**Kick-off memo: six-wheel crop scouting rover**

Farm colleges, plant labs and small advisory firms want to see row crops from under the leaves without crawling along the rows. We will sell them a radio-driven camera rover from our catalogue: 500 a year at a middling price. Cost matters, but a rover that gets stuck will come back to us.

**It must**
- run between rows 450 mm apart: at most 350 mm wide, 480 mm long and 280 mm high with its aerial
- weigh no more than 5 kg ready to run, so that one person can lift it
- carry a further 5 kg of the user's instruments on top, with at least 30 mm clear under the chassis
- keep the other five wheels on the ground while one front wheel stands on an 80 mm clod
- drive at 2.5 km/h on level tilled soil with that payload, and turn round within a 600 mm circle
- drive for half an hour on a charge
- send three live views by Wi-Fi: ahead and to each side
- have a stop button that cuts the drive without help from software
- live with dust, dew and spray from wet leaves; heavy rain and hosing are excluded

**It must fit what buyers own**
- 7.2 V stick packs, 135 x 46 x 24 mm
- a single-board computer, 85 x 56 mm, with M2.5 holes at 58 x 49 mm
- brackets with 4 mm holes at 10 mm pitch

**Our shop**

We are a sheet-metal and light assembly shop. Our deburring drum takes nothing longer than 300 mm; longer edges are dressed by hand. There is money for five new moulds at most. Assembly is by hand, with ordinary tools.

**Design reasoning**

## What the row asks for

Laden, the rover weighs 4.57 + 5 = 9.57 kg, or 94 N: 15.6 N a wheel. The wires, the parts on the boards and the load frame may bring it to 10 kg, under 5% more. Crossing a furrow, two wheels may carry nearly all of it, so I take 50 N on one wheel as the worst case. In loose soil I assume a rolling resistance of 0.2 of the weight, 19 N laden.

| Choice | Taken | Weighed against it | Why that loses |
|---|---|---|---|
| Turning | Skid steering, each side driven together | Steered front wheels | 300 mm wheelbase at 30 degrees of lock gives a 520 mm radius; the brief allows 300 |
| Ground contact | Swinging pods, sprung | Rigid axles | One wheel on a clod lifts others |
| | | Rocker beams and bogies | Two rockers, two bogies and a differential, and still no cushioning |
| Frame | Five folded baskets under a deck | One long tub | Too long for the drum |
| Packs | Low, between the axles | On the deck | Lifts 0.8 kg by about 70 mm |
| Box | Bonded flat panels | Moulded box and lids | Three more moulds, seven in all |

## Six wheels on lumpy ground

Each wheel sits 90 mm out on a pod that pivots in the frame. The pod rests 9 degrees below level and swings 30 degrees each way. Between one wheel fully up and its partner fully down lie 90 x (sin 21 + sin 39) = 89 mm, enough for the 80 mm clod.

At each end axle one torsion spring joins the left and right pods. When both wheels rise, its eyes close from 93 to 54 mm apart and it winds up. When one rises and the other falls, it mostly moves sideways and hardly winds, so the axle follows the ground almost freely. Each centre pod has its own spring to the frame, and this pair does nearly all the work against roll. Three steel cables stop both pods of an axle from tucking under together.

At ride height I aim for 0.3 N m on each end pod and 1.0 on each centre pod. (4 x 0.3 + 2 x 1.0) / 0.09 = 36 N, the weight of the rover without its wheels. With 5 kg more I estimate that the pods use 15 of their 30 degrees.

## A frame of small folded parts

Three axle baskets, 72 mm long, alternate with two battery baskets of 74 mm. With 2 mm joint plates between them this sets the axle pitch at 150 mm, which leaves 27 mm between tyres. All five are 2 mm aluminium and fit the drum. The axle baskets share one form and differ only in holes.

The deck stands on six 25 mm spacers, and a plain plate closes its holes below the box. If only the end axles touch, 80 N midway along 350 mm gives 7 N m. Deck and plate, less a row of eleven holes, have about 130 mm³ of section modulus: 54 MPa. The box, bolted on top, stiffens them.

## Drive: easy ahead, hard in turns

Six 25 mm gearmotors of 75:1 give 0.27 N m continuously and 1.08 stalled, at 160 rpm unloaded.

- **Ahead, laden:** 19 N / 6 x 0.06 m = 0.19 N m a wheel.
- **Turning on the spot, laden:** the end wheels scrub with 62 N x 0.6 x 0.15 m = 5.6 N m. Over a 238 mm track that is 0.47 N m a wheel; with 0.19 for rolling it comes to 0.66 N m, about 4.2 A a motor. The controller holds a side to 6 A rms over a minute, so such turns may fill some 13 seconds of each minute, if the rover stands still for the rest. Each motor's fuse holds only 3 A for good, so whether it rides out these turns is to be tested.
- **Bridges:** three stalled motors draw 19.8 A; each side's bridge gives 20 A for 2 s.

The wheel hangs on the 4 mm gearbox shaft, 36 mm outside its bush. It is weakest where its flat begins, 34 mm from the tyre's middle: 50 N x 34 mm / 5.1 mm³ is about 330 MPa, and a side force of 30 N at the ground more than doubles it. This is the weakest link: some 690 MPa, reversed at every turn of the wheel, is more than common shaft steels bear for long. An outboard bearing would cure it, at the cost of six more housings. That or a thicker shaft must go in before release; the model has neither yet.

## Power, stop and wires

The 5000 mAh rear pack feeds the motors and a 3600 mAh one in front the computer, so motor starts cannot reset it. The stop button's closed contact holds the main transistors on; pressing it, or a broken lead, cuts the drive.

Motor leads run along the middle through 14 mm holes in the plastic joint plates, clear of metal edges. Each motor has its own plug and resettable fuse. The heavy wires leave the box's left wall and pass down through bushes in the deck.

## What each piece is made of

| Pieces | Material | Process and what it asks |
|---|---|---|
| Baskets, deck | 5052 aluminium, 2 mm | Punched, folded, anodised; 2 mm inside radius |
| Top plate | 5052 aluminium | Laser-cut; edges brushed by hand, like the deck's |
| Joint plates | Acetal | Laser-cut |
| Pod halves | PA6-GF30 | Moulded; split on the motor's axis, with draft |
| Rims | ABS | Moulded with two slides, chromed |
| Tyres | Natural rubber | Moulded hollow on a core |
| Springs | Spring wire, 3 mm | Coiled, stress-relieved, nickel-plated, baked |
| Wheel adaptors, pivot bushes | Brass | Turned |
| Posts | 42CrMo4 | Turned, zinc-plated |
| Box | ASA sheet | Laser-cut, bonded; 6 mm ends take hinge threads |
| Boards | FR4 | Etched, placed, varnished |
| Lid hook | C260 brass | Laser-cut, tumbled, lacquered |
| Battery pads | Foam | Cut on a steel-rule die |

Upper pod, lower pod, rim and tyre make four moulds, each used six times per rover. Motors, packs, computer, cameras, stop button, hinges and fasteners are bought.

## Building it and getting back in

Pods are closed round their motors and hung in the axle baskets. The baskets are bolted together, packs and leads go in, and the end springs are fitted over the packs. Deck, box, lids and wheels follow.

The packs charge in place at 3 A through sockets under the lids. Changing one means lifting the deck: four posts, two screws and four plugs. I accept that, because it keeps the packs low.

## Check against the brief

| Target | Verdict |
|---|---|
| 350 x 480 x 280 mm | Met: 311 wide at rest, 318 at the worst pod angle; 423 long; 247 high |
| 5 kg ready to run | 4.6 kg by estimate, before the wires, the parts on the boards, the load frame and the wheel shafts' bearings or added thickness, which must share the 0.4 kg left; to be weighed with them all |
| 5 kg payload | Strength not shown: the wheel shafts need their bearings or more thickness first, and then a test under load. Room for it **missed**: box and cameras fill most of the top, so a load needs a frame of its own that straddles the box. Before release we must supply that frame, made to lift off for charging and to leave the three views, the aerial and the stop button free, and find by tilting the laden rover how high it may hold 5 kg before it tips on a side slope. If the centre springs let it lean right over even with the load close above the box, they must be made stiffer |
| 30 mm clear, laden | About 35 (58 under the lowest screw heads, less 90 x (sin 9 + sin 6)), before the tyres give; to be tested |
| 80 mm clod | Travel suffices; wheel contact to be tested |
| 2.5 km/h laden | To be tested: 132 rpm gives 3.0 km/h without slip, and tilled soil will take some of that |
| 600 mm circle | Room met: the outline measures 525 mm from corner to corner. Turning on soil with the payload is to be tested |
| Half an hour | About 54 minutes straight ahead without payload, at 5.6 A, and less with many turns. With payload, 5.0 Ah / 8.9 A is 34 minutes straight ahead; a 3600 mAh rear pack of the same size would last only 24. The price is a longer charge: 5.0 Ah / 3 A is at least 100 minutes, against 72. A laden turn draws 6 x 4.2 = 25 A, so two minutes of turning use up the spare: half an hour along real rows is to be tested |
| Three views | Ahead (8 degrees left), left (90 degrees) and right (105 degrees): coverage to be tested, and also whether the radio carries all three live among wet leaves. The left camera faces square to the side; at 37 degrees it would fall 53 short of that and look mostly ahead |
| Stop without software | Met: the button's own contact holds the main transistors on |
| Dust, dew, spray | To be tested: boards are varnished and the lids' seam has a lip, but the packs lie in open trays and a grommet is the pods' only seal. If water or grit gets in, the trays need covers and the pods a gasket |
| Packs and computer | Met in size: the trays are 142 x 70 mm inside, and the computer's standoffs stand at 58 x 49 mm. The packs need XT60 plugs |
| 10 mm bracket grid | Met on the aprons, 22 holes each; the plain plate covers the deck's own grid |
| Middling price | Not costed: parts, moulds and hours must be added up for 500 a year before release |
| Our shop | Moulds met: four of the five allowed. Drum met: the baskets measure 146 mm at most against 300, and the longer deck and plate are dressed by hand. Assembly with ordinary tools is still to be tried, above all winding up the springs |

With little but the centre springs resisting roll, a tall payload will lean on side slopes.

The model still has the centre springs unstiffened, and it lacks the load frame.

design.py (build123d, millimetres) builds the pieces and their assembly, and ends with product, the parts list, where each made piece names the folder of its shop programs. Its other words: bodies: what moves as one, the first standing still; joins: how the copies of a body hold; joints: a tree, each at 0 in the pose drawn; stops: copies that meet at the end of a range; rolls: how it runs on the floor; springs: their two ends; cables: drawn only; order: each copy with the way it comes from, and how far; show: about six seconds of the product at work; along: threaded on before the wire is fixed; carries: the load of its use; yearly: how many are made in a year; spec: the ratings, loads, sizes and flows of such a product; drives: what moves each axis; tools: tool points with their payload; harnesses: wires and cables with their ends, holds and runs, cut to length. Part 1 of 3:

FILE: design.py
"""Six-wheel crop scouting rover: a sprung, skid-steered chassis with three webcams and an electronics box.
The front faces -y and the rover's left is +x."""
import math
from functools import cache

from build123d import *


# ---------------------------------------------------------------- chassis
SHEET, BEND_R, CHAMFER = 2, 2, 0.5
GRID, GRID_D = 10, 4  # mounting grid
CHASSIS_W, AXLE_PITCH = 120, 150
DECK_Z, DECK_L, APRON, APRON_CORNER = 130, 380, 25, 5
APRON_SCREWS = [(35, 115), (-35, 115)]  # for a bracket on the front apron
SPACER_L = 25
BASKET_Z = DECK_Z - SHEET - SPACER_L  # top of all five baskets
BASKET_L, BASKET_H, BASKET_CORNER = 72, 38, 8
BRIDGE_W, NOTCH_L = 40, 40  # a basket's top is cut away above each pod
BAY_Z, BAY_W = 60, 146  # battery basket: its underside is the ground clearance
BAY_L, BAY_H = AXLE_PITCH - BASKET_L - 2 * SHEET, BASKET_Z - BAY_Z
BAY_GAP, BAY_RELIEF = 0.2, 0.7  # corner gap; corner relief beyond the bend
PIVOT_X, PIVOT_Z, PIVOT_HOLE, PIVOT_ROOM = 30, 76, 6.2, 10
WALL_ROWS = [PIVOT_Z + k * GRID for k in range(3)]
JOINT_X, JOINT_Z, JOINT_HOLE = 52, WALL_ROWS[1], 4.5
TRUNK_Z, TRUNK_HOLE, TRUNK_GUARD = 87, 16, 14  # way of the motor leads, wide enough for their plugs
POSTS = [(x, y) for y in (-175, 175) for x in (50, -50)]
MID_SPACERS = [(50, 25), (-50, 25)]
POST_D, POST_H, POST_AF, POST_FOOT, POST_STUD, POST_THREAD = 5, 40, 8, 3, 10, 8
PLATE_L, PLATE_CORNER = 372, 2
PLATE_Z = DECK_Z + SHEET  # top of the plain plate on the deck
M3_HOLE, M3_SINK, M25_HOLE, M25_SINK, M2_HOLE, M2_SINK, CLINCH_HOLE = 3.4, 6.8, 2.9, 5.7, 2.4, 3, 4.2
WIDE_WASHER_T = 0.8  # ISO 7093 M3

# ---------------------------------------------------------------- pod: x along the stem, y along the pivot
DRAFT, BORE_DRAFT, ROOT_R = 1, 0.6, 1
POD_WALL, TAIL_WALL = 2.5, 2
STEM_R, NOSE, TAIL, TAIL_HOLE = 15, 54, -14.5, 7
BAR_R, BAR_HALF, NECK_R, NECK_HALF, NECK_LEAD = 10, 26, 7.5, 33.7, 1  # 0.6 of end float between the basket's walls
NUT_SEAT, BUSH_SEAT, BUSH_PILOT = 30.5, 32.5, 6.1  # captive pivot nut, and the recess that centres the bush
EAR_X, EAR_Y, EAR_R, EAR_T = 42, 20, 5.5, 3
BOSS_Y, BOSS_R, WELL_R = 19, 5, 3.2
FIN_HOLES, FIN_Z, FIN_HOLE, FIN_EDGE, FIN_T = (6.5, 11, 15.5), 37, 3.2, 4.5, 3.4  # three spring settings
RIB_X, RIB_Y, RIB_R, RIB_T = -22.5, 24, 3, 3  # droop stops
BUSH_D, BUSH_L, BUSH_BORE, BUSH_FLANGE, BUSH_FLANGE_T, BUSH_LEAD = 6, 4.4, 4.2, 8, 0.6, 0.3  # goes in through the wall from outside
RIDE, SWING = -9, 30  # the ground sets the unpowered pods: on a flat floor all six rest at RIDE, and swing so far each way

# 25 mm gearmotor, 75:1: two M3 holes 17 apart round a 7 mm boss, 4 mm shaft with a flat
GEARBOX_D, GEARBOX_L, CAN_D, MOTOR_L, MOTOR_HOLES, MOTOR_BOSS, MOTOR_BOSS_L = 25, 23, 24.4, 54, 17, 7, 2.5
SHAFT_D, SHAFT_L, SHAFT_FLAT, SHAFT_PLAY = 4, 12.5, 1.5, 0.03
TAB_Y, TAB_L, TAB_W = 8, 3, 2.5
MOTOR_X = NOSE - POD_WALL - 0.1

# ---------------------------------------------------------------- wheel: z points outward from the tyre's middle
ARM = 90  # pivot to the tyre's middle
CARCASS_R, CROWN_R, SHOULDER_R, SHOULDER_Z, TYRE_WALL = 56.5, 70, 15, 12.5, 2.6
LUGS, LUG_H, LUG_W, LUG_END = 18, 3.2, 4.4, 43
LUG_LINE = [(-11.5, -1.5), (0, 13), (8, 32)]  # (round the tyre, across it)
SPIKES, SPIKE_H, SPIKE_FOOT, SPIKE_TIP = (0.24, 0.56, 0.8), 2.2, 4, 1.8  # places along the lug
SIDE_RIBS, SIDE_RIB_W = ((33, 27.2), (40, 28.9)), 1.3  # rim guard and scuff rib: radius, how far out
SEAT_R, LIP_R, RIM_HALF, RIM_WALL, BEAD_Z, LIP_Z = 27.5, 31, 26, 2, 21, 24.5
WEB_Z, WEB_T, SPOKES, SPOKE_W, WINDOW_R = 10, 2.8, 10, 3.4, (12.5, 22.5)
HUB_Z, HUB_T, HUB_R, HUB_WELL, HUB_DEPTH, HUB_HOLE = -4, 3, 9, 6.5, 5, 4.3
HEX_AF, HEX_L, HEX_FACE = 12, 6, 11.6  # 12 mm model-car wheel hexagon
ADAPTOR_X, ADAPTOR_D, ADAPTOR_BORE, ADAPTOR_TAP, SET_SCREW_Z = 55, 11.5, 10, 10, 5
ADAPTOR_L = ARM + HUB_Z - ADAPTOR_X
BORE_DRILL, CORE_DRILL = (3.8, ADAPTOR_BORE + 1), (3.3, ADAPTOR_TAP + 2.5)  # diameter, depth

# ---------------------------------------------------------------- springs
WIRE, COIL_PITCH = 3, 3.1
WIRE_GRADE = "EN 10270-1 DH, 1840 MPa"
EYE_GROMMET = dict(hole=9, panel=WIRE, bore=5, outside=13, flange=3)  # turns on a greased sleeve between two washers; the eye rocks 15 degrees each way in it, of the 22 that its flanges allow
EYE_GROMMET_L = WIRE + 2 * EYE_GROMMET["flange"]
EYE_R, EYE_WRAP, EYE_TIP = (EYE_GROMMET["hole"] + WIRE) / 2, 295, 0.5
EYE_X = PIVOT_X + FIN_HOLES[1] * math.cos(math.radians(RIDE)) - FIN_Z * math.sin(math.radians(RIDE))
EYE_Z = PIVOT_Z + FIN_HOLES[1] * math.sin(math.radians(RIDE)) + FIN_Z * math.cos(math.radians(RIDE))
EYE_Y = (FIN_T + EYE_GROMMET_L) / 2 + WIDE_WASHER_T
# The wire leaves a pod's eye yawed and climbing, runs on so far, and bends into a level leg of that heading to its coil.
# The end spring's legs start high and dip, so that they clear the basket at full droop and their coil clears the deck at full bump.
END_SPRING = dict(yaw=-11, climb=20, feed=6, knee_r=6, heading=63, coil_r=12, dip=7)  # yawed so that the eye stands square at half bump
MID_SPRING = dict(yaw=0, climb=6.5, feed=8.5, knee_r=16, heading=140, coil_r=9)  # its wide knee reaches round the deck's spacer at full droop
END_COILS, MID_COILS, MID_LEG, ANCHOR = 3, 4, 4, (9, 10)
# Degrees wound up at ride height. An end pod has 0.3 N m there and 1.6 at full bump, a centre pod 1.0 and 2.4.
END_PRELOAD, MID_PRELOAD = 10, 23
EYELET_T, EYELET_L, ROPE_D = 0.8, 13, 1.2
ROPE_BOWS = (12, 25, 12)  # the slack lies on the basket; taut when both pods of the axle droop 4, 16 and 4 degrees

# ---------------------------------------------------------------- batteries and fuses
PACK_L, PACK_W, PACK_H, PACK_Y = 135, 46, 24, -7  # six sub-C cells, toward the bay's outer wall
PAD_W, PAD_T, PAD_CORNER = 34, 1, 3
PACK_TOP = BAY_Z + SHEET + PAD_T + PACK_H
PACK_TILT, PACK_HEEL = 18, -62.5  # a pack goes in under the motor leads so tilted, and is lowered about this x
STRAP_X, STRAP_W, STRAP_T, STRAP_SLOT, STRAP_SPAN, STRAP_LEAN = 35, 12, 1, (12.4, 2.5), 38, 15
STRAP_SLOTS = [(sx * STRAP_X, PACK_Y + sy * (STRAP_SPAN + STRAP_T) / 2) for sx in (1, -1) for sy in (1, -1)]
FUSE_SCREWS = [(-40, -85), (-40, 85)]  # the holders hang under the deck, with their caps out beyond its right edge
FUSE_BODY, FUSE_CAP, FUSE_TAB, FUSE_TAB_T = (12, 28, 11), (8, 20, 10), 5, 2

# ---------------------------------------------------------------- box
BOX_W, BOX_FRONT, BOX_REAR, BOX_TOP, PANEL, END_PANEL = 93, -108, 160, 193, 3, 6
SEAM_Y, LID_GAP = 12, 0.6
INNER_W, LID_Z, FLOOR_Z = BOX_W - 2 * PANEL, BOX_TOP - PANEL, PLATE_Z + PANEL
HINGE_X, HINGE_Z, HINGE_L, HINGE_W, HINGE_T, KNUCKLE, HINGE_PIN, LEAF_HOLE = 26, 182.5, 20, 15, 0.7, 2.7, 1.3, (4.6, 6)
HINGE_SCREWS = [s * HINGE_X + t * LEAF_HOLE[1] for s in (1, -1) for t in (1, -1)]
RAIL_W = INNER_W - 1
HOOK_Y, HOOK_REACH, HOOK_T, HOOK_HOLE, HOOK_SLOT, WAVE_H = 2, 24, 1, 3.2, 3.7, 0.5
HOOK_Z = BOX_TOP + WIDE_WASHER_T
CATCH_T, CATCH_HOLES, STUD_D, STUD_H = 0.45, 14, 3, 2.2  # the hook swings on to the stud with 0.35 of room above, below and at the sides
CATCH_SCREWS = [(0, HOOK_Y + HOOK_REACH + s * CATCH_HOLES / 2) for s in (1, -1)]
VENT = (-34, 148, 7)
MEMBRANE_D, MEMBRANE_T = 11, 0.3  # under the vent
SEAL_FOOT, SEAL_LIP, SEAL_T, SEAL_PRESS = 4, 5.5, 1.5, 0.3  # stuck under the rear lid, it closes the seam from below
SWITCH_Y, SWITCH_Z = -86, 175  # the computer's switch, in the right wall
SWITCH_CUT, SWITCH_RIM, SWITCH_DEPTH, SWITCH_TAB_L, SWITCH_TABS, SWITCH_TILT = (19.8, 13), 2, 12.5, 7.5, (0, 7), 10
STOP_X, STOP_Z, STOP_D, STOP_HOLE, STOP_THREAD = 12, 149, 16, 16.2, 12  # stop button in the rear wall, M16 x 1
STOP_COLLAR, STOP_HEAD, STOP_RISE, STOP_TRAVEL, STOP_NUT_H = (20, 5), (30, 14), 27, 4, 3
STOP_DEPTH, STOP_TAB_L, STOP_TABS = 26, 6, 8
BOX_SCREWS = [(x, y) for y in (-95, 55) for x in (30, -30)]
ENTRY, ENTRY_ROOM = (-20, -65), 32  # cables come up into the box here
ENTRY_GROMMET = dict(hole=25, panel=SHEET, bore=19, outside=31, flange=2)
TAIL_GROMMET = dict(hole=TAIL_HOLE, panel=TAIL_WALL, bore=5, outside=10, flange=1.5)
FEED_Y, FEED_Z, FEED_HOLE = [4 + (k - 2.5) * 7.5 for k in range(6)], 151, 5  # six wires leave the left wall
FEED_NETS = ("LEFT_B", "LEFT_A", "RIGHT_B", "RIGHT_A", "FUSED", "GND")
DIVE_X, DIVE_Y, DIVE_HOLE = 53, (-39, -29, -19, -9, 13, 34), 6.4  # and pass down through the deck
DIVE_BARB, DIVE_ROOM = 0.35, 7.6  # in snap bushes, whose barbs lie within the top plate
AERIAL_X, AERIAL_Z, AERIAL_Y, AERIAL_L, AERIAL_LEAN, SMA_D, SMA_HOLE = -24, 149, 180, 101, 14, 6.35, 6.5  # RP-SMA, 1/4-36

# ---------------------------------------------------------------- boards
PCB_T, STANDOFF_L, TALL_STANDOFF_L, BOARD_EDGE, BOARD_HOLE = 1.6, 8, 25, 4.5, 3.2
DRIVE_AT, DRIVE_SIZE = (0, 11), (78, 78)
POWER_AT, POWER_SIZE = (19, -60), (42, 60)
JUNCTION_AT, JUNCTION_SIZE, JUNCTION_LIFT = (0, -50), (130, 18), 5  # beside the front pack
JUNCTION_HOLES = [(x, 0) for x in (-60, 0, 60)]
FEED_SOCKET_X, MOTOR_SOCKETS_X = 47, (11.5, 22, 32.5)  # each side of its middle; front, centre and rear motor
FEED_PEGS = [(s * FEED_SOCKET_X + 4.8, 3.5, 1.8) for s in (1, -1)]  # Molex Mega-Fit
BOARD_Z = FLOOR_Z + STANDOFF_L
COMPUTER = Pos(-16, 150, FLOOR_Z + TALL_STANDOFF_L) * Rot(0, 0, -90)  # Raspberry Pi form: 85 x 56, M2.5 holes at 58 x 49
COMPUTER_HOLES = [(x, y) for x in (3.5, 61.5) for y in (3.5, 52.5)]
USB_X, USB_Y, USB_Z, HEADER = 87.5, (9, 27), (5.6, 14.1), (32.5, 52.5)
USB_W, USB_H, USB_GRIP = 12, 4.5, 0.04  # USB-A plug, and the squeeze of the port's spring fingers

# ---------------------------------------------------------------- cable tie mounts
MOUNT_W, MOUNT_H = 12, 4.2
TIE_MOUNTS = {  # what each sticks to, where, its face, the cable's way
    **{f"wall {k + 1}": (basket, (0, y, BASKET_Z - SHEET), (0, 0, -1), (0, 1, 0))
       for k, (basket, y) in enumerate((("End basket-1", -125), ("Centre basket-1", -25), ("Centre basket-1", 25), ("End basket-2", 125)))},
    **{name: ("Deck-1", (x, y, DECK_Z - SHEET), (0, 0, -1), (1, slant, 0))  # these lead their cables clear of the springs' coils
       for name, x, y, slant in (("right feed", 14, -22, 0), ("supply right", -20, 64, 0), ("supply left", 20, 64, 0),
                                 ("camera 1", 42, -73, -0.6), ("camera 2", -52, -61, 0), ("camera 3", 42, -57, -0.3))},
    "plate": ("Top plate-1", (-32, -116, PLATE_Z), (0, 0, 1), (1, 0, 0)),
    **{name: ("Box left-1", (INNER_W / 2, y, 178), (-1, 0, 0), (0, 1, 0)) for name, y in (("rear", 95), ("front", 0))},
    **{name: ("Box right-1", (-INNER_W / 2, y, z), (1, 0, 0), (0, 1, 0))
       for name, y, z in (("antenna", 40, 178), ("port 1", -46, 181), ("port 2", -40, 155), ("port 3", -43, 168))}}

# ---------------------------------------------------------------- cameras
BALL_R, BALL_WALL, FACE_R, FACE_TOP, RING_R, RING_TOP, LENS_R, STEM_L = 25, 1.8, 18.5, 21, 9.5, 29, 6.5, 39
FACE_Z = math.sqrt(BALL_R ** 2 - FACE_R ** 2)
LAMPS = [(14 * math.cos(math.radians(a + b)), 14 * math.sin(math.radians(a + b))) for a in (0, 180) for b in (-28, 0, 28)]
SENSOR_Z, CORD_D, CORD_DIP, CAMERA_TILT = 8, 3, 28, 7
PILLAR_R, PILLAR_CIRCLE = 1.5, 15  # four pillars press the sensor board and its lens against the face
BARB_W, BARB_H, BARB_R, RING_LIP = 10, 1, 14, 0.5  # the face snaps into its shell, the focus ring into a groove of the lens
FOOT_D, FOOT_H = 50, 9
CAMERAS = [(0, -166, FOOT_H, 8), (53, -134, 0, 90), (-42, -136, 0, -105)]  # x, y, foot, degrees turned to the left

UP = (Align.CENTER, Align.CENTER, Align.MIN)
DOWN = (Align.CENTER, Align.CENTER, Align.MAX)


def tan(degrees):
    return math.tan(math.radians(degrees))


def row(count):
    return [(k - (count - 1) / 2) * GRID for k in range(count)]


def perforated(xs, ys, special=(), free=()):
    """Holes (x, y, d): the grid, less what the special holes and the free fields (x, y, width, height) displace."""
    grid = [(x, y, GRID_D) for x in xs for y in ys
            if all(math.hypot(x - a, y - b) >= (d + GRID_D) / 2 + SHEET for a, b, d in special)
            and all(abs(x - a) >= (w + GRID_D) / 2 + SHEET or abs(y - b) >= (h + GRID_D) / 2 + SHEET for a, b, w, h in free)]
    return grid + list(special)


def sized(points, d):
    return [(x, y, d) for x, y in points]


def corners(size, at=(0, 0)):
    return [(at[0] + sx * (size[0] / 2 - BOARD_EDGE), at[1] + sy * (size[1] / 2 - BOARD_EDGE)) for sx in (1, -1) for sy in (1, -1)]


# Hole lists: (x, y, d) on level faces, (across, height above the floor, d) on the chassis' walls, (across, height from the panel's own zero, d) on the box's.
PIVOTS = [(s * PIVOT_X, PIVOT_Z) for s in (1, -1)]
JOINT_HOLES = [(s * JOINT_X, JOINT_Z, JOINT_HOLE) for s in (1, -1)]
DIVES = [(DIVE_X, y) for y in DIVE_Y]
WALL_COLUMNS = [-JOINT_X, *row(9)[::2], JOINT_X]
CAMERA_SCREWS = [(x, y) for x, y, *_ in CAMERAS]
DECK_HOLES = perforated(row(11), row(36), [(*ENTRY, ENTRY_GROMMET["hole"]), *sized(BOX_SCREWS, CLINCH_HOLE), *sized(DIVES, DIVE_HOLE), *sized(CAMERA_SCREWS, GRID_D)])
APRON_HOLES = perforated(row(11), (DECK_Z - GRID, DECK_Z - 2 * GRID), sized(APRON_SCREWS, M3_HOLE))
NOTCHES = [(s * CHASSIS_W / 2, 0, CHASSIS_W - BRIDGE_W, NOTCH_L) for s in (1, -1)]
BASKET_TOP_HOLES = perforated(row(11), row(6), free=NOTCHES)
CENTRE_TOP_HOLES = perforated(row(11), row(6), [(s * ANCHOR[0], ANCHOR[1], M3_HOLE) for s in (1, -1)], NOTCHES)
OUTER_WALL_HOLES = perforated(WALL_COLUMNS, WALL_ROWS, sized(PIVOTS, PIVOT_HOLE))
INNER_WALL_HOLES = perforated(WALL_COLUMNS, WALL_ROWS, [*sized(PIVOTS, PIVOT_HOLE), *JOINT_HOLES, (0, TRUNK_Z, TRUNK_HOLE)])
JOINT_PLATE_HOLES = [*sized(PIVOTS, PIVOT_ROOM), *JOINT_HOLES, (0, TRUNK_Z, TRUNK_GUARD)]
BAY_FLOOR_HOLES = perforated(row(13), row(6), free=[(*at, *STRAP_SLOT) for at in STRAP_SLOTS])
BAY_WALL_HOLES = perforated(row(13), WALL_ROWS, [*sized(PIVOTS, PIVOT_ROOM), *JOINT_HOLES, (0, TRUNK_Z, TRUNK_HOLE)])
BAY_END_HOLES = perforated(row(6), WALL_ROWS)
SUNK_SCREWS = MID_SPACERS + FUSE_SCREWS
PLATE_HOLES = [*sized(POSTS + SUNK_SCREWS + BOX_SCREWS + CAMERA_SCREWS, M3_HOLE), (*ENTRY, ENTRY_ROOM), *sized(DIVES, DIVE_ROOM)]
STANDOFFS = corners(DRIVE_SIZE, DRIVE_AT) + corners(POWER_SIZE, POWER_AT)
TALL_STANDOFFS = [tuple((COMPUTER * Pos(x, y)).position)[:2] for x, y in COMPUTER_HOLES]
FEED_HOLES = [(y, FEED_Z - PLATE_Z, FEED_HOLE) for y in FEED_Y]
REAR_HOLES = [(-AERIAL_X, AERIAL_Z - HINGE_Z, SMA_HOLE), (-STOP_X, STOP_Z - HINGE_Z, STOP_HOLE)]
FLOOR_HOLES = [*sized(BOX_SCREWS + STANDOFFS, M3_HOLE), *sized(TALL_STANDOFFS, M25_HOLE), (*ENTRY, ENTRY_ROOM)]


# ================================================================ shared features
def discs(holes, plane=Plane.XY, less=0):
    """A sketch of the holes, their second coordinate counted from less."""
    return Sketch([plane * Pos(x, y - less) * Face(Wire.make_circle(d / 2)) for x, y, d in holes])


def turned(*outline):
    """An outline of (r, z) revolved about z."""
    with BuildPart() as part:
        with BuildSketch(Plane.XZ):
            Polygon(*outline, align=None)
        revolve(axis=Axis.Z)
    return part.part


def channel(width, height, length, way):
    """A U of sheet along x: the outside of its web lies on z = 0, and its legs point up (1) or down (-1)."""
    with BuildPart() as part:
        with BuildSketch(Plane.YZ):
            with Locations((0, way * height)):
                RectangleRounded(width, 2 * height, BEND_R + SHEET)
                RectangleRounded(width - 2 * SHEET, 2 * (height - SHEET), BEND_R, mode=Mode.SUBTRACT)
            with Locations((0, 2 * way * height)):
                Rectangle(2 * width, 2 * height, mode=Mode.SUBTRACT)
        extrude(amount=length / 2, both=True)
    return part.part


def panel(x0, x1, y0, y1, thickness, holes=(), corner=0):
    """A flat blank on z = 0."""
    with BuildPart() as part:
        with BuildSketch() as blank:
            with Locations((x0, y0)):
                Rectangle(x1 - x0, y1 - y0, align=Align.MIN)
            if corner:
                fillet(blank.vertices(), corner)
        extrude(amount=thickness)
        if holes:
            extrude(discs(holes), amount=thickness, mode=Mode.SUBTRACT)
    return part.part


# ================================================================ chassis
def make_deck():
    with BuildPart() as deck:
        add(channel(DECK_L, APRON, CHASSIS_W, -1))
        fillet(deck.edges().filter_by(Axis.Y).group_by(Axis.Z)[0], APRON_CORNER)
        extrude(discs(APRON_HOLES, Plane.XZ, DECK_Z), amount=DECK_L, both=True, mode=Mode.SUBTRACT)
        extrude(discs(DECK_HOLES), amount=-SHEET, mode=Mode.SUBTRACT)
    return deck.part


def axle_basket(top_holes, front_holes):
    with BuildPart() as basket:
        add(channel(BASKET_L, BASKET_H, CHASSIS_W, -1))
        fillet(basket.edges().filter_by(Axis.Y).group_by(Axis.Z)[0], BASKET_CORNER)
        with GridLocations(CHASSIS_W, 0, 2, 1):
            Box(CHASSIS_W - BRIDGE_W, NOTCH_L, 4 * SHEET, mode=Mode.SUBTRACT)
        extrude(discs(top_holes), amount=-SHEET, mode=Mode.SUBTRACT)
        extrude(discs(front_holes, Plane.XZ, BASKET_Z), amount=BASKET_L, mode=Mode.SUBTRACT)
        extrude(discs(INNER_WALL_HOLES, Plane.XZ, BASKET_Z), amount=-BASKET_L, mode=Mode.SUBTRACT)
    return basket.part


def make_end_basket():
    return axle_basket(BASKET_TOP_HOLES, OUTER_WALL_HOLES)


def make_centre_basket():
    return axle_basket(CENTRE_TOP_HOLES, INNER_WALL_HOLES)


def make_battery_basket():
    bend, inside = BEND_R + SHEET, SHEET + BAY_GAP
    with BuildPart() as bay:
        for width, length, turn in ((BAY_L, BAY_W, 0), (BAY_W, BAY_L, 90)):
            with Locations(Rot(0, 0, turn)):
                add(channel(width, BAY_H, length - 2 * bend, 1))
                with Locations(*[(0, s * (width - SHEET) / 2, bend + BAY_RELIEF) for s in (1, -1)]):  # the walls close the corners
                    Box(length - 2 * inside, SHEET, BAY_H - bend - BAY_RELIEF, align=UP)
        fillet(bay.edges().group_by(Axis.Z)[-1].filter_by(lambda e: e.length < 1.5 * SHEET), BASKET_CORNER)
        extrude(discs(BAY_FLOOR_HOLES), amount=SHEET, mode=Mode.SUBTRACT)
        extrude(discs(BAY_WALL_HOLES, Plane.XZ, BAY_Z), amount=BAY_L, both=True, mode=Mode.SUBTRACT)
        extrude(discs(BAY_END_HOLES, Plane.YZ, BAY_Z), amount=BAY_W, both=True, mode=Mode.SUBTRACT)
        with BuildSketch():
            with Locations(*STRAP_SLOTS):
                SlotOverall(*STRAP_SLOT)
        extrude(amount=SHEET, mode=Mode.SUBTRACT)
    return bay.part


def make_joint_plate():
    with BuildPart() as plate:
        add(panel(-CHASSIS_W / 2, CHASSIS_W / 2, -BASKET_H, 0, SHEET))
        fillet(plate.edges().filter_by(Axis.Z).group_by(Axis.Y)[0], BASKET_CORNER)
        extrude(discs(JOINT_PLATE_HOLES, less=BASKET_Z), amount=SHEET, mode=Mode.SUBTRACT)
    return plate.part


def make_top_plate():
    with BuildPart() as plate:
        add(panel(-CHASSIS_W / 2, CHASSIS_W / 2, -PLATE_L / 2, PLATE_L / 2, SHEET, PLATE_HOLES, PLATE_CORNER))
        with Locations(*[(x, y, SHEET) for x, y in SUNK_SCREWS]):
            CounterSinkHole(M3_HOLE / 2, M3_SINK / 2, SHEET, 90)
    return plate.part


def make_post():
    with BuildPart() as post:
        with BuildSketch():
            RegularPolygon(POST_AF / 2, 6, major_radius=False)
        extrude(amount=POST_FOOT)
        Cylinder(POST_D / 2, POST_H, align=UP)
        Cylinder(1.5, POST_STUD, align=DOWN)  # M3
        chamfer(post.edges().group_by(Axis.Z)[0] + post.edges().group_by(Axis.Z)[-1], CHAMFER)
    return post.part


# ================================================================ pods
def half_round(r, x0, x1, draft=DRAFT):
    """The upper half of a round along x, with draft on its ends."""
    lean = 2 * r * tan(draft)
    with BuildPart() as part:
        with BuildSketch(Plane.XZ):
            Polygon((x0, 0), (x1, 0), (x1 - lean, 2 * r), (x0 + lean, 2 * r), align=None)
        extrude(amount=2 * r, both=True)
        with BuildSketch(Plane.YZ.offset(x0 - 1)):
            Circle(r)
        extrude(amount=x1 - x0 + 2, mode=Mode.INTERSECT)
    return part.part


def pod_fin():
    """Carries the spring; its inner edge meets the basket's bridge at full bump."""
    stop = Vector(BRIDGE_W / 2 - PIVOT_X, 0, BASKET_Z - PIVOT_Z).rotate(Axis.Y, RIDE + SWING)
    root, top, outer = STEM_R - 2, FIN_Z + FIN_EDGE, FIN_HOLES[-1] + FIN_EDGE
    with BuildPart() as fin:
        with BuildSketch(Plane.XZ) as side:
            Polygon((stop.X + (root - stop.Z) * tan(DRAFT), root), (outer + 4, root), (outer, top), (stop.X + (top - stop.Z) * tan(DRAFT), top), align=None)
            fillet(side.vertices().group_by(Axis.Y)[-1], FIN_EDGE)
        extrude(amount=FIN_T, both=True)
        with BuildSketch(Plane.YZ):
            Trapezoid(FIN_T + 2 * FIN_Z * tan(BORE_DRAFT), top + 1, 90 - BORE_DRAFT, align=(Align.CENTER, Align.MIN))
        extrude(amount=NOSE, both=True, mode=Mode.INTERSECT)
    return fin.part


def pod_rib():
    """Its round tip meets the basket's top from below at full droop."""
    droop = math.radians(RIDE - SWING)
    top = (BASKET_Z - SHEET - RIB_R - PIVOT_Z - RIB_X * math.sin(droop)) / math.cos(droop) + RIB_R
    with BuildPart() as rib:
        with BuildSketch(Plane.XZ) as side:
            Polygon((0, 0), (0, BAR_R - 2), (RIB_X + RIB_R, top), (RIB_X - RIB_R, top), (RIB_X - RIB_R - top * tan(DRAFT), 0), align=None)
            fillet(side.vertices().group_by(Axis.Y)[-1], RIB_R)
        extrude(amount=RIB_T, both=True)
        with BuildSketch(Plane.YZ):
            Trapezoid(RIB_T, top + 1, 90 - DRAFT, align=(Align.CENTER, Align.MIN))
        extrude(amount=NOSE, both=True, mode=Mode.INTERSECT)
    return rib.part


POD_SCREWS = [(x, s * y) for x, y in ((EAR_X, EAR_Y), (0, BOSS_Y)) for s in (1, -1)]


@cache
def pod_skin(upper):
    """One half of the T as a solid. Screw heads sit in the upper half's wells and nuts in the lower one's."""
    with BuildPart() as skin:
        add(half_round(STEM_R, TAIL, NOSE))
        add(half_round(BAR_R, -BAR_HALF, BAR_HALF), rotation=(0, 0, 90))
        add(half_round(NECK_R, -NECK_HALF, NECK_HALF, BORE_DRAFT), rotation=(0, 0, 90))
        chamfer(skin.edges().filter_by(lambda e: abs((e @ 0.5).Y) > BUSH_SEAT and (e @ 0.5).Z > 1), NECK_LEAD)
        with BuildSketch():
            with Locations((EAR_X, 0)):
                SlotCenterToCenter(2 * EAR_Y, 2 * EAR_R, rotation=90)
        extrude(amount=EAR_T, taper=DRAFT)
        if upper:
            add(pod_fin())
        on_stem = skin.edges().filter_by(lambda e: abs(math.hypot((e @ 0.5).Y, (e @ 0.5).Z) - STEM_R) < 0.01)
        fillet(on_stem.filter_by(lambda e: (e @ 0.5).Z > 0.1 and TAIL + 1 < (e @ 0.5).X < NOSE - 1), ROOT_R)  # roots of crossbar, ears and fin
        if upper:
            with GridLocations(0, 2 * RIB_Y, 1, 2):
                add(pod_rib())
        with BuildSketch(Plane.XY.offset(BAR_R + 1)):
            with GridLocations(0, 2 * BOSS_Y, 1, 2):
                if upper:
                    Circle(WELL_R)
                else:
                    RegularPolygon(2.95, 6, major_radius=False)  # M3 nut
        extrude(amount=EAR_T - BAR_R - 1, taper=DRAFT, mode=Mode.SUBTRACT)
    return skin.part


@cache
def pod_room():
    """All that is hollow in a half: motor bed, crossbar, nut pockets and the half holes on the parting."""
    reach = BAR_HALF - POD_WALL
    with BuildPart() as room:
        add(half_round(GEARBOX_D / 2 + 0.1, TAIL + TAIL_WALL, NOSE - POD_WALL, BORE_DRAFT))
        add(half_round(BAR_R - POD_WALL, -reach, reach), rotation=(0, 0, 90))
        with GridLocations(0, 2 * BOSS_Y, 1, 2):
            Cone(BOSS_R, BOSS_R + BAR_R * tan(DRAFT), BAR_R, align=UP, mode=Mode.SUBTRACT)
        for s in (1, -1):
            with BuildSketch(Plane.XZ.offset(s * NUT_SEAT)):
                Trapezoid(8.3, 3.6, 60, align=(Align.CENTER, Align.MIN))  # half an M4 nut
            extrude(amount=-s * (NUT_SEAT - reach + 0.2))
        add(half_round(NOSE, -NUT_SEAT, NUT_SEAT, BORE_DRAFT), rotation=(0, 0, 90), mode=Mode.INTERSECT)
        for turn in (90, -90):
            add(half_round(BUSH_BORE / 2, NUT_SEAT - 1, NECK_HALF + 1), rotation=(0, 0, turn))
            add(half_round(BUSH_PILOT / 2, BUSH_SEAT - BUSH_D * tan(BORE_DRAFT) / 2, NECK_HALF + 1, BORE_DRAFT), rotation=(0, 0, turn))
        add(half_round(TAIL_HOLE / 2, TAIL - 1, TAIL + 3))
        add(half_round(MOTOR_BOSS / 2 + 0.1, NOSE - 4, NOSE + 1))
        with GridLocations(0, MOTOR_HOLES, 1, 2):
            add(half_round(M3_HOLE / 2, NOSE - 4, NOSE + 1))
        with Locations(*POD_SCREWS):
            Cylinder(M3_HOLE / 2, EAR_T, align=UP)
    return room.part


def fin_pins(length):
    with BuildPart() as pins:
        extrude(discs([(x, FIN_Z, FIN_HOLE) for x in FIN_HOLES], Plane.XZ.offset(FIN_T)), amount=-length)
    return pins.part


def make_pod_upper():
    with BuildPart() as pod:
        add(pod_skin(True))
        add(pod_room(), mode=Mode.SUBTRACT)
        add(fin_pins(2 * FIN_T), mode=Mode.SUBTRACT)
    return pod.part


def make_pod_lower():
    with BuildPart() as pod:
        add(pod_skin(False))
        add(pod_room(), mode=Mode.SUBTRACT)
    return pod.part


def make_pivot_bush():
    with BuildPart() as bush:
        Cylinder(BUSH_FLANGE / 2, BUSH_FLANGE_T, align=UP)
        Cylinder(BUSH_D / 2, BUSH_L, align=UP)
        chamfer(bush.edges().group_by(Axis.Z)[-1], BUSH_LEAD)
        Hole(BUSH_BORE / 2)
    return bush.part


# ================================================================ springs
# A wire is a list of steps: ("FEED", length), ("TURN", degrees), ("BEND", degrees, radius, pitch, preload).
def crossing(a, b, radii):
    """Heading and length of the straight between two bends of opposite hand about a and b; radii is negative if the first turns right."""
    span = math.dist(a, b)
    return math.degrees(math.atan2(b[1] - a[1], b[0] - a[0]) + math.asin(radii / span)), math.sqrt(span ** 2 - radii ** 2)


def pod_leg(eye_x, yaw, climb, feed, knee_r, heading, coil_r, dip=0):
    """From the upright eye on a pod round the knee: the wire's first end (point, heading, way to the eye's middle), its steps,
    the leg's direction, and where the coil's middle would lie with no leg."""
    eye, leg = Plane(Pos(-eye_x, EYE_Y) * Rot(dip, 0, 0) * Rot(0, 0, yaw) * Rot(0, -climb, 0)), Vector(1, 0).rotate(Axis.Z, heading)
    toward, first = (v.rotate(Axis((0, 0, 0), eye.y_dir), -EYE_WRAP) for v in (-eye.z_dir, eye.x_dir))
    knee, hinge, down = eye.x_dir.get_angle(leg), eye.x_dir.cross(leg), Vector(0, 0, -1)
    steps = [("FEED", EYE_TIP), ("BEND", EYE_WRAP, EYE_R, 0, 0), ("FEED", feed), ("TURN", eye.y_dir.get_signed_angle(hinge, eye.x_dir)),
             ("BEND", knee, knee_r, 0, 0), ("TURN", hinge.get_signed_angle(down, leg))]
    coil = eye.from_local_coords((feed, 0, EYE_R)) + (eye.x_dir + leg) * knee_r * tan(knee / 2) + down.cross(leg) * coil_r
    return (eye.origin - toward * EYE_R - first * EYE_TIP, first, toward), steps, leg, coil


END_WRAP = 360 * END_COILS + 2 * END_SPRING["heading"]
END_RISE = COIL_PITCH * END_WRAP / 360
END_TILT = math.degrees(math.asin(END_RISE / 2 / EYE_X))  # the coil leans so that both eyes lie level
END_LEAN = Pos(0, EYE_Y) * Rot(-END_SPRING["dip"], 0, 0) * Pos(0, -EYE_Y) * Rot(0, -END_TILT, 0)


def end_spring_wire():
    start, steps, leg, coil = pod_leg(EYE_X * math.cos(math.radians(END_TILT)), **END_SPRING)
    steps.append(("FEED", -coil.X / leg.X))
    back = [("TURN", -step[1]) if step[0] == "TURN" else step for step in steps[::-1]]
    return WIRE, *start, [*steps, ("BEND", END_WRAP, END_SPRING["coil_r"], COIL_PITCH, END_PRELOAD), *back]


def centre_spring_wire():
    start, steps, leg, coil = pod_leg(EYE_X, **MID_SPRING)
    coil += leg * MID_LEG
    leaving, tail = crossing((coil.X, coil.Y), (-ANCHOR[0], ANCHOR[1]), -MID_SPRING["coil_r"] - EYE_R)
    wrap, drop = 360 * MID_COILS + MID_SPRING["heading"] - leaving, EYE_Z + coil.Z - BASKET_Z - WIDE_WASHER_T - EYE_GROMMET_L / 2
    return WIRE, *start, [*steps, ("FEED", MID_LEG), ("BEND", wrap, MID_SPRING["coil_r"], drop * 360 / wrap, MID_PRELOAD),
                          ("FEED", tail), ("TURN", 180), ("BEND", EYE_WRAP, EYE_R, 0, 0), ("FEED", EYE_TIP)]


def bent_wire(d, at, heading, toward, steps):
    start = Plane(at, x_dir=toward, z_dir=heading)
    with BuildPart() as wire:
        with BuildLine() as path:
            for word, size, *bend in steps:
                if word == "FEED":
                    at = Line(at, at + heading * size) @ 1
                elif word == "TURN":
                    toward = toward.rotate(Axis((0, 0, 0), heading), size)
                else:
                    radius, pitch = bend[:2]
                    axis, count = Axis((0, 0, 0), heading.cross(toward)), round(size / 7.5) if pitch else 2
                    points = [at + (toward - toward.rotate(axis, a)) * radius + axis.direction * pitch * a / 360 for a in (size * k / count for k in range(count + 1))]
                    if pitch:
                        Spline(*points, tangents=(heading, heading.rotate(axis, size)), tangent_scalars=(1, 1))
                    else:
                        ThreePointArc(*points)
                    at, heading, toward = points[-1], heading.rotate(axis, size), toward.rotate(axis, size)
        with BuildSketch(start):
            Circle(d / 2)
        sweep(path=path.wire())
    return wire.part


def make_end_spring():
    return bent_wire(*end_spring_wire())


def make_right_spring():
    return bent_wire(*centre_spring_wire())


def make_left_spring():
    with BuildPart() as spring:
        add(make_right_spring())
        mirror(about=Plane.YZ, mode=Mode.REPLACE)
    return spring.part


# ================================================================ wheels
CROWN_ANGLE = math.degrees(math.asin(SHOULDER_Z / (CROWN_R - SHOULDER_R)))
SHOULDER_X = CARCASS_R - CROWN_R + (CROWN_R - SHOULDER_R) * math.cos(math.radians(CROWN_ANGLE))


def on_carcass(angle, out=0):
    """(r, z) where the carcass faces so many degrees to the side, and so far outside it."""
    r, z, radius = (CARCASS_R - CROWN_R, 0, CROWN_R) if abs(angle) <= CROWN_ANGLE else (SHOULDER_X, math.copysign(SHOULDER_Z, angle), SHOULDER_R)
    return r + (radius + out) * math.cos(math.radians(angle)), z + (radius + out) * math.sin(math.radians(angle))


def carcass(out, least_r, *foot):
    """Crown and shoulders down to least_r, then along the foot's points (r, z), revolved."""
    last = math.degrees(math.acos((least_r - SHOULDER_X) / (SHOULDER_R + out)))
    with BuildPart() as body:
        with BuildSketch(Plane.XZ):
            with BuildLine():
                for a, b in ((-last, -CROWN_ANGLE), (-CROWN_ANGLE, CROWN_ANGLE), (CROWN_ANGLE, last)):
                    ThreePointArc(*[on_carcass(angle, out) for angle in (a, (a + b) / 2, b)])
                Polyline(on_carcass(last, out), *foot, *[(r, -z) for r, z in foot[::-1]], on_carcass(-last, out))
            make_face()
        revolve(axis=Axis.Z)
    return body.part


@cache
def tyre_skin():
    """The tyre as a solid: staggered chevron lugs, each with three spikes."""
    line = Edge.make_three_point_arc(*LUG_LINE)
    with BuildPart() as blade:
        with BuildSketch(Plane.YZ.offset(LUG_END - 3)):
            SlotArc(line, LUG_W)
        extrude(amount=CARCASS_R - LUG_END + 10)
    with BuildPart() as spikes:
        for share in SPIKES:
            round_it, across, _ = line @ share
            slope = max(across / (CROWN_R + LUG_H), (across - SHOULDER_Z) / (SHOULDER_R + LUG_H))
            angle = math.degrees(math.asin(slope))
            r, z = on_carcass(angle, LUG_H - 0.4)
            with Locations(Rot(0, 0, math.degrees(math.asin(round_it / r))) * Pos(r, 0, z) * Rot(0, 90 - angle, 0)):
                Cone(SPIKE_FOOT / 2, SPIKE_TIP / 2, SPIKE_H + 0.4, align=UP)
    with BuildPart() as skin:
        with PolarLocations(0, LUGS):
            add(blade.part)
        with PolarLocations(0, LUGS, 180 / LUGS):
            add(blade.part.mirror(Plane.XY))
        add(carcass(LUG_H, LUG_END), mode=Mode.INTERSECT)
        add(carcass(0, LIP_R, (SEAT_R, BEAD_Z), (0, BEAD_Z)))
        for r, z in SIDE_RIBS:
            add(turned((r, -z), (r + SIDE_RIB_W, -z), (r + SIDE_RIB_W, z), (r, z)))
        with PolarLocations(0, LUGS):
            add(spikes.part)
        with PolarLocations(0, LUGS, 180 / LUGS):
            add(spikes.part.mirror(Plane.XY))
    return skin.part


def tyre_room():
    return carcass(-TYRE_WALL, SEAT_R + 1, (SEAT_R, BEAD_Z - TYRE_WALL), (SEAT_R, BEAD_Z), (0, BEAD_Z))


def make_tyre():
    with BuildPart() as tyre:
        add(tyre_skin())
        add(tyre_room(), mode=Mode.SUBTRACT)
    return tyre.part


RIM_BED = [(LIP_R, -RIM_HALF), (LIP_R, -LIP_Z), (SEAT_R, -BEAD_Z), (SEAT_R, BEAD_Z), (LIP_R, LIP_Z), (LIP_R, RIM_HALF)]


def rim_dish():
    """The hollow on the outer side, with the well for the wheel screw."""
    bore, face, floor = SEAT_R - RIM_WALL, WEB_Z + WEB_T, HUB_Z + HUB_T
    with BuildPart() as dish:
        add(turned((0, RIM_HALF), (0, floor), (HUB_WELL - 0.3, floor), (HUB_WELL, face), (bore - 0.2, face), (bore, BEAD_Z + 1.5),
                   (bore + 1.5, BEAD_Z + 2.5), (bore + 2, RIM_HALF - 1.5), (LIP_R - 2, RIM_HALF)))
        rings = dish.edges().filter_by(GeomType.CIRCLE).group_by(Axis.Z)
        fillet([*rings[0], rings[1].sort_by(SortBy.RADIUS)[-1]], ROOT_R)
    return dish.part


def rim_back():
    """The hollow on the inner side, with the hexagon socket and the windows between the spokes."""
    bore, mouth = SEAT_R - RIM_WALL, HUB_Z - HUB_DEPTH
    with BuildPart() as back:
        add(turned((0, -RIM_HALF), (LIP_R - 2, -RIM_HALF), (bore + 0.2, -BEAD_Z - 1), (bore - 0.4, WEB_Z), (HUB_R, WEB_Z), (HUB_R - 0.4, mouth), (0, mouth)))
        fillet(back.edges().group_by(Axis.Z)[-1], ROOT_R)
        with BuildSketch(Plane.XY.offset(mouth)):
            RegularPolygon(HEX_AF / 2 + 0.12, 6, major_radius=False)
        extrude(amount=HUB_DEPTH, taper=BORE_DRAFT)
        with Locations((0, 0, mouth)):
            Cone(7.2, 6, 1, align=UP)  # lead-in
        with Locations((0, 0, HUB_Z)):
            Cylinder(HUB_HOLE / 2, HUB_T, align=UP)
        with BuildSketch(Plane.XY.offset(WEB_Z)) as windows:
            Circle(WINDOW_R[1])
            Circle(WINDOW_R[0], mode=Mode.SUBTRACT)
            with PolarLocations(WINDOW_R[1], SPOKES):
                Rectangle(2 * WINDOW_R[0], SPOKE_W, mode=Mode.SUBTRACT)
            fillet(windows.vertices(), 1.5)
        extrude(amount=WEB_T, taper=3)
    return back.part


def make_rim():
    with BuildPart() as rim:
        add(turned((0, -RIM_HALF), *RIM_BED, (0, RIM_HALF)))
        add(rim_dish(), mode=Mode.SUBTRACT)
        add(rim_back(), mode=Mode.SUBTRACT)
    return rim.part


def make_wheel_adaptor():
    with BuildPart() as adaptor:
        Cylinder(ADAPTOR_D / 2, ADAPTOR_L, align=UP)
        chamfer(adaptor.edges().group_by(Axis.Z)[0], CHAMFER)
        with BuildSketch(Plane.XY.offset(ADAPTOR_L)):
            RegularPolygon(HEX_AF / 2, 6, major_radius=False)
        extrude(amount=-HEX_L)
        add(turned((0, 0), (HEX_FACE / 2 + 2, 0), (HEX_FACE / 2 + 2, ADAPTOR_L - 2), (HEX_FACE / 2, ADAPTOR_L), (0, ADAPTOR_L)), mode=Mode.INTERSECT)  # lead-in on the hexagon
        Cylinder(SHAFT_D / 2, ADAPTOR_BORE, align=UP, mode=Mode.SUBTRACT)  # reamed H7
        Cone(SHAFT_D / 2 + 0.3, SHAFT_D / 2 - 0.7, 1, align=UP, mode=Mode.SUBTRACT)
        Cylinder(BORE_DRILL[0] / 2, BORE_DRILL[1], align=UP, mode=Mode.SUBTRACT)
        with Locations((0, 0, ADAPTOR_L)):
            Cylinder(2, ADAPTOR_TAP, align=DOWN, mode=Mode.SUBTRACT)  # M4
            Cylinder(CORE_DRILL[0] / 2, CORE_DRILL[1], align=DOWN, mode=Mode.SUBTRACT)
        with Locations((0, 0, SET_SCREW_Z)):
            Cylinder(1.5, HEX_AF, rotation=(90, 0, 0), mode=Mode.SUBTRACT)  # M3, for two set screws
    return adaptor.part


# ================================================================ box
def make_box_floor():
    with BuildPart() as floor:
        add(panel(-INNER_W / 2, INNER_W / 2, BOX_FRONT + END_PANEL, BOX_REAR - END_PANEL, PANEL, FLOOR_HOLES))
        for places, hole, sink in ((STANDOFFS, M3_HOLE, M3_SINK), (TALL_STANDOFFS, M25_HOLE, M25_SINK)):
            with Locations(*[Pos(x, y) * Rot(180, 0, 0) for x, y in places]):
                CounterSinkHole(hole / 2, sink / 2, PANEL, 90)
    return floor.part


def make_box_left():
    return panel(BOX_FRONT, BOX_REAR, 0, LID_Z - PLATE_Z, PANEL, FEED_HOLES)


def make_box_right():
    with BuildPart() as wall:
        add(panel(BOX_FRONT, BOX_REAR, 0, LID_Z - PLATE_Z, PANEL))
        with Locations((SWITCH_Y, SWITCH_Z - PLATE_Z)):
            Box(*SWITCH_CUT, PANEL, align=UP, mode=Mode.SUBTRACT)
    return wall.part


def hinged_panel(width, z0, z1, side, holes=()):
    """A thick panel, y counted from the hinge line, with four M2 holes on that side of it."""
    with BuildPart() as part:
        add(panel(-width / 2, width / 2, z0 - HINGE_Z, z1 - HINGE_Z, END_PANEL, holes))
        with Locations(*[(x, side * LEAF_HOLE[0], END_PANEL) for x in HINGE_SCREWS]):
            CounterSinkHole(1, M2_SINK / 2, END_PANEL, 90)
    return part.part


def make_box_front():
    return hinged_panel(INNER_W, PLATE_Z, HINGE_Z - LID_GAP / 2, -1)


def make_box_rear():
    return hinged_panel(INNER_W, PLATE_Z, HINGE_Z - LID_GAP / 2, -1, REAR_HOLES)  # hinged like the front


def make_lid_rail():
    return hinged_panel(RAIL_W, HINGE_Z + LID_GAP / 2, LID_Z, 1)


def make_front_lid():
    return panel(-BOX_W / 2, BOX_W / 2, BOX_FRONT, SEAM_Y - LID_GAP / 2, PANEL, [(0, HOOK_Y, HOOK_HOLE)])


def make_rear_lid():
    with BuildPart() as lid:
        add(panel(-BOX_W / 2, BOX_W / 2, SEAM_Y + LID_GAP / 2, BOX_REAR, PANEL, [VENT]))
        with Locations(*[(x, y, PANEL) for x, y in CATCH_SCREWS]):
            CounterSinkHole(M2_HOLE / 2, M2_SINK / 2, PANEL, 90)
    return lid.part


def make_hook():
    with BuildPart() as hook:
        with BuildSketch():
            Circle(4.5)
            SlotArc(Edge.make_three_point_arc((0, 0), (HOOK_REACH / 2, 0.6), (HOOK_REACH - 1, 3)), 2.8)
            with Locations((HOOK_REACH, 0)):
                Circle(4.5)
            SlotArc(Edge.make_circle(HOOK_REACH + 3.1, start_angle=-15, end_angle=-2), 2.7)  # nose
            SlotArc(Edge.make_circle(HOOK_REACH, start_angle=-20, end_angle=-math.degrees((HOOK_SLOT - STUD_D) / 2 / HOOK_REACH)), HOOK_SLOT, mode=Mode.SUBTRACT)  # swings on to the catch's stud
            Circle(HOOK_HOLE / 2, mode=Mode.SUBTRACT)
        extrude(amount=HOOK_T)
    return hook.part


def make_battery_pad():
    return panel(-PACK_L / 2, PACK_L / 2, -PAD_W / 2, PAD_W / 2, PAD_T, corner=PAD_CORNER)


def board(size, screws, pegs=()):
    return panel(-size[0] / 2, size[0] / 2, -size[1] / 2, size[1] / 2, PCB_T, [*sized(screws, BOARD_HOLE), *pegs])


def make_drive_board():
    return board(DRIVE_SIZE, corners(DRIVE_SIZE))


def make_power_board():
    return board(POWER_SIZE, corners(POWER_SIZE))


def make_junction_board():
    return board(JUNCTION_SIZE, JUNCTION_HOLES, FEED_PEGS)


# ================================================================ bought units
def make_gearmotor():
    """The mounting face lies on z = 0."""
    box, can = GEARBOX_D / 2, CAN_D / 2
    with BuildPart() as motor:
        add(turned((0, MOTOR_BOSS_L), (0, -MOTOR_L - 1.5), (3.2, -MOTOR_L - 1.5), (3.2, -MOTOR_L), (can - 0.6, -MOTOR_L), (can, 0.6 - MOTOR_L), (can, -GEARBOX_L - 1),
                   (can - 0.8, -GEARBOX_L), (box, -GEARBOX_L), (box, -0.5), (box - 0.5, 0), (MOTOR_BOSS / 2, 0), (MOTOR_BOSS / 2, MOTOR_BOSS_L)))
        Cylinder(SHAFT_D / 2 + 0.01, 12, mode=Mode.SUBTRACT)  # output bush
        with GridLocations(0, MOTOR_HOLES, 1, 2):
            Cylinder(1.5, 6, align=DOWN, mode=Mode.SUBTRACT)
        with Locations((0, TAB_Y, -MOTOR_L), (0, -TAB_Y, -MOTOR_L)):
            Box(TAB_W, 0.5, TAB_L, align=DOWN)
    return motor.part


def make_gearmotor_shaft():
    with BuildPart() as shaft:
        with Locations((0, 0, SHAFT_L)):
            Cylinder((SHAFT_D - SHAFT_PLAY) / 2, SHAFT_L + 5.9, align=DOWN)
        chamfer(shaft.edges().group_by(Axis.Z)[-1], 0.3)
        with Locations((0, SHAFT_FLAT + 1, SHAFT_L)):
            Box(SHAFT_D, 2, 8, align=DOWN, mode=Mode.SUBTRACT)
    return shaft.part


def make_motor_capacitor():
    """Lies behind the motor, with a leg on each of its tabs."""
    with BuildPart() as capacitor:
        with Locations((-8, 0)):
            Cylinder(2.5, 2)
            Cylinder(0.3, 2 * TAB_Y + 0.8, rotation=(90, 0, 0))
        with Locations(*[Pos(-8, s * TAB_Y) * Rot(0, 90, 0) for s in (1, -1)]):
            Cylinder(0.25, 8 - TAB_W / 2, align=UP)
    return capacitor.part


def make_pack():
    """Two sticks of three cells in a shrink sleeve."""
    with BuildPart() as pack:
        with BuildSketch(Plane.YZ):
            with Locations((0, PACK_H / 2)):
                SlotOverall(PACK_W, PACK_H)
        extrude(amount=PACK_L / 2, both=True)
        fillet(pack.faces().filter_by(Axis.X).edges(), 1.5)
    return pack.part

def make_strap():
    """Round the pack and the floor under it; z = 0 is the basket's underside."""
    r, middle = PACK_H / 2, SHEET + PAD_T + PACK_H / 2
    x, z, _ = Vector(PACK_W / 2 - r, middle) + Vector(r, 0).rotate(Axis.Z, -STRAP_LEAN)  # where it leaves the pack for its slot
    with BuildPart() as strap:
        for out, mode in ((STRAP_T, Mode.ADD), (0, Mode.SUBTRACT)):
            with BuildSketch(Plane.YZ):
                Polygon((-STRAP_SPAN / 2 - out, -out), (STRAP_SPAN / 2 + out, -out), (STRAP_SPAN / 2 + out, SHEET), (x + out - 0.1, z),
                        (0.1 - x - out, z), (-STRAP_SPAN / 2 - out, SHEET), align=None)
                with Locations((0, middle)):
                    SlotOverall(PACK_W + 2 * out, PACK_H + 2 * out)
            extrude(amount=STRAP_W / 2, both=True, mode=mode)
    return strap.part


def make_fuse_holder():
    """Lies on its side on z = 0, with its tab's hole at the origin and its cap toward +x."""
    with BuildPart() as holder:
        with Locations((FUSE_TAB + FUSE_BODY[0] / 2, 0, FUSE_BODY[2] / 2)):
            Box(*FUSE_BODY)
            Box(FUSE_BODY[0] / 2 + FUSE_CAP[0], *FUSE_CAP[1:], align=(Align.MIN, Align.CENTER, Align.CENTER))  # cap over the blade fuse
        fillet(holder.edges().filter_by(Axis.X), 2)
        Box(2 * FUSE_TAB + 1, 8, FUSE_TAB_T, align=UP)
        Hole(M3_HOLE / 2)
    return holder.part


def make_switch_housing():
    length, width = SWITCH_CUT
    with BuildPart() as housing:
        Box(21, 15, SWITCH_RIM, align=UP)
        fillet(housing.edges().filter_by(Axis.Z), 1)
        Box(length - 0.3, width - 0.3, SWITCH_DEPTH, align=DOWN)
        with BuildSketch(Plane.XZ):  # snap wedges
            end = length / 2 - 0.2
            Polygon((end, 0.3 - PANEL), (end, -9), (end + 0.75, -PANEL - 0.9), align=None)
            mirror(about=Plane.YZ)
        extrude(amount=2.8, both=True)
        with Locations((0, 0, -4.6)):
            Box(length - 2.5, width - 1.7, 10, align=UP, mode=Mode.SUBTRACT)
        with Locations((0, 0, SWITCH_RIM / 2)):
            Cylinder(0.65, width - 0.8, rotation=(90, 0, 0), mode=Mode.SUBTRACT)
        with Locations(*[(x, 0, -SWITCH_DEPTH) for x in SWITCH_TABS]):
            Box(0.8, 4.8, SWITCH_TAB_L, align=DOWN)
    return housing.part


def make_switch_rocker():
    r, top = 8.3, 1.3
    with BuildPart() as rocker:
        with BuildSketch(Plane.XZ):
            with Locations(Pos(0, SWITCH_RIM / 2) * Rot(0, 0, SWITCH_TILT)):
                Circle(r)
                Polygon((0, top), (-r, top + r * tan(SWITCH_TILT)), (-r, -2), (r, -2), (r, top + r * tan(SWITCH_TILT)), align=None, mode=Mode.INTERSECT)
        extrude(amount=SWITCH_CUT[1] / 2 - 1, both=True)
        with Locations((0, 0, SWITCH_RIM / 2)):
            Cylinder(0.6, SWITCH_CUT[1] - 0.9, rotation=(90, 0, 0))
    return rocker.part


def make_stop_button():
    """The wall's outer face lies on z = 0; the contact block passes through the wall's hole."""
    collar, high = STOP_COLLAR
    with BuildPart() as body:
        Cylinder(collar / 2, high, align=UP)
        fillet(body.edges().group_by(Axis.Z)[-1], 1.2)
        Cylinder(STOP_D / 2, STOP_THREAD, align=DOWN)
        Cylinder(STOP_D / 2 - 0.7, STOP_DEPTH, align=DOWN)
        add(turned((0, -STOP_TRAVEL), (6.6, -STOP_TRAVEL), (6.6, 2), (5.6, 2), (5.6, high), (0, high)), mode=Mode.SUBTRACT)
        with Locations(*[(s * STOP_TABS / 2, 0, -STOP_DEPTH) for s in (1, -1)]):
            Box(0.5, 2.8, STOP_TAB_L, align=DOWN)
    return body.part


def make_stop_head():
    across, high = STOP_HEAD
    with BuildPart() as head:
        with Locations((0, 0, STOP_RISE)):
            Cylinder(across / 2, high, align=DOWN)
        fillet(head.edges().group_by(Axis.Z)[-1], high / 2)
        fillet(head.edges().group_by(Axis.Z)[0], 1.5)
        Cylinder(5.5, STOP_RISE - high, align=UP)
        Cylinder(6.5, 2, align=UP)
    return head.part


def make_stop_nut():
    with BuildPart() as nut:
        Cylinder(STOP_COLLAR[0] / 2, STOP_NUT_H, align=UP)
        with PolarLocations(STOP_COLLAR[0] / 2, 12):
            Cylinder(0.8, STOP_NUT_H, align=UP, mode=Mode.SUBTRACT)
        Hole(STOP_D / 2)
    return nut.part


def make_lid_seal():
    """Runs along x; the rear lid's lower edge lies on that axis, and the front lid presses the lip down."""
    with BuildPart() as seal:
        with BuildSketch(Plane.YZ):
            Polygon((SEAL_FOOT, 0), (2 - SEAL_LIP, 0), (1 - SEAL_LIP, SEAL_PRESS), (-SEAL_LIP, 0), (-SEAL_LIP, -SEAL_T), (SEAL_FOOT, -SEAL_T), align=None)
        extrude(amount=RAIL_W / 2, both=True)
    return seal.part


def make_vent_membrane():
    with BuildPart() as membrane:
        Cylinder(MEMBRANE_D / 2, MEMBRANE_T, align=DOWN)
    return membrane.part


def hinge_leaf(side, knuckles):
    pitch, width = HINGE_L / 3, (HINGE_W - KNUCKLE) / 2 - 0.2
    with BuildPart() as leaf:
        with Locations((side * (HINGE_W - width) / 2, 0)):
            Box(width, HINGE_L, HINGE_T, align=UP)
        for k in knuckles:
            with Locations((side * (KNUCKLE / 4 + 0.2), k * pitch)):
                Box(KNUCKLE / 2, pitch - 0.1, HINGE_T, align=UP)
            with Locations((0, k * pitch, KNUCKLE / 2)):
                Cylinder(KNUCKLE / 2, pitch - 0.1, rotation=(90, 0, 0))
        with Locations((0, 0, KNUCKLE / 2)):  # the pin is tight in the fixed leaf
            Cylinder(HINGE_PIN / 2 + 0.03 * (side > 0), HINGE_L - 0.1, rotation=(90, 0, 0), mode=Mode.SUBTRACT if side > 0 else Mode.ADD)
        with Locations(*[(side * LEAF_HOLE[0], s * LEAF_HOLE[1], HINGE_T) for s in (1, -1)]):
            CounterSinkHole(1.15, 1.9, 2, 90)
    return leaf.part


def make_hinge_fixed_leaf():
    return hinge_leaf(-1, (-1, 1))


def make_hinge_moving_leaf():
    return hinge_leaf(1, (0,))


def make_catch():
    with BuildPart() as catch:
        with BuildSketch():
            SlotCenterToCenter(CATCH_HOLES, 6, rotation=90)
            Circle(5)
        extrude(amount=CATCH_T)
        add(turned((0, 0), (STUD_D / 2, 0), (STUD_D / 2, STUD_H), (2.8, STUD_H), (2.8, STUD_H + 0.7), (STUD_D / 2, STUD_H + 1.5), (0, STUD_H + 1.5)))
        with Locations(*[(0, s * CATCH_HOLES / 2, CATCH_T) for s in (1, -1)]):
            CounterSinkHole(1.15, 1.9, 2, 90)
    return catch.part


def make_eyelet():
    with BuildPart() as eyelet:
        Cylinder(3.5, EYELET_T, align=UP)
        with Locations((EYELET_L / 2, 0)):
            Box(EYELET_L, 2.4, EYELET_T, align=UP)
        with Locations((EYELET_L - 3, 0, 1.6)):
            Cylinder(1.5, 6, rotation=(0, 90, 0))  # crimped on the rope
        Hole(1.6)
    return eyelet.part


def make_tie_mount():
    with BuildPart() as mount:
        Box(MOUNT_W, MOUNT_W, 1.2, align=UP)
        fillet(mount.edges().filter_by(Axis.Z), 1.5)
        Box(7, 4, MOUNT_H, align=UP)
        with Locations((0, 0, 1.2)):
            Box(4, 4, 1.8, align=UP, mode=Mode.SUBTRACT)
    return mount.part


# Webcam: it looks along z, and its stem points along -y.
CORD_WAY = Vector(0, 0, -1).rotate(Axis.X, -CORD_DIP)
RING_GROOVE = [(LENS_R, FACE_TOP), (LENS_R - RING_LIP, FACE_TOP), (LENS_R - RING_LIP, FACE_TOP + 1.5), (LENS_R, FACE_TOP + 1.5)]
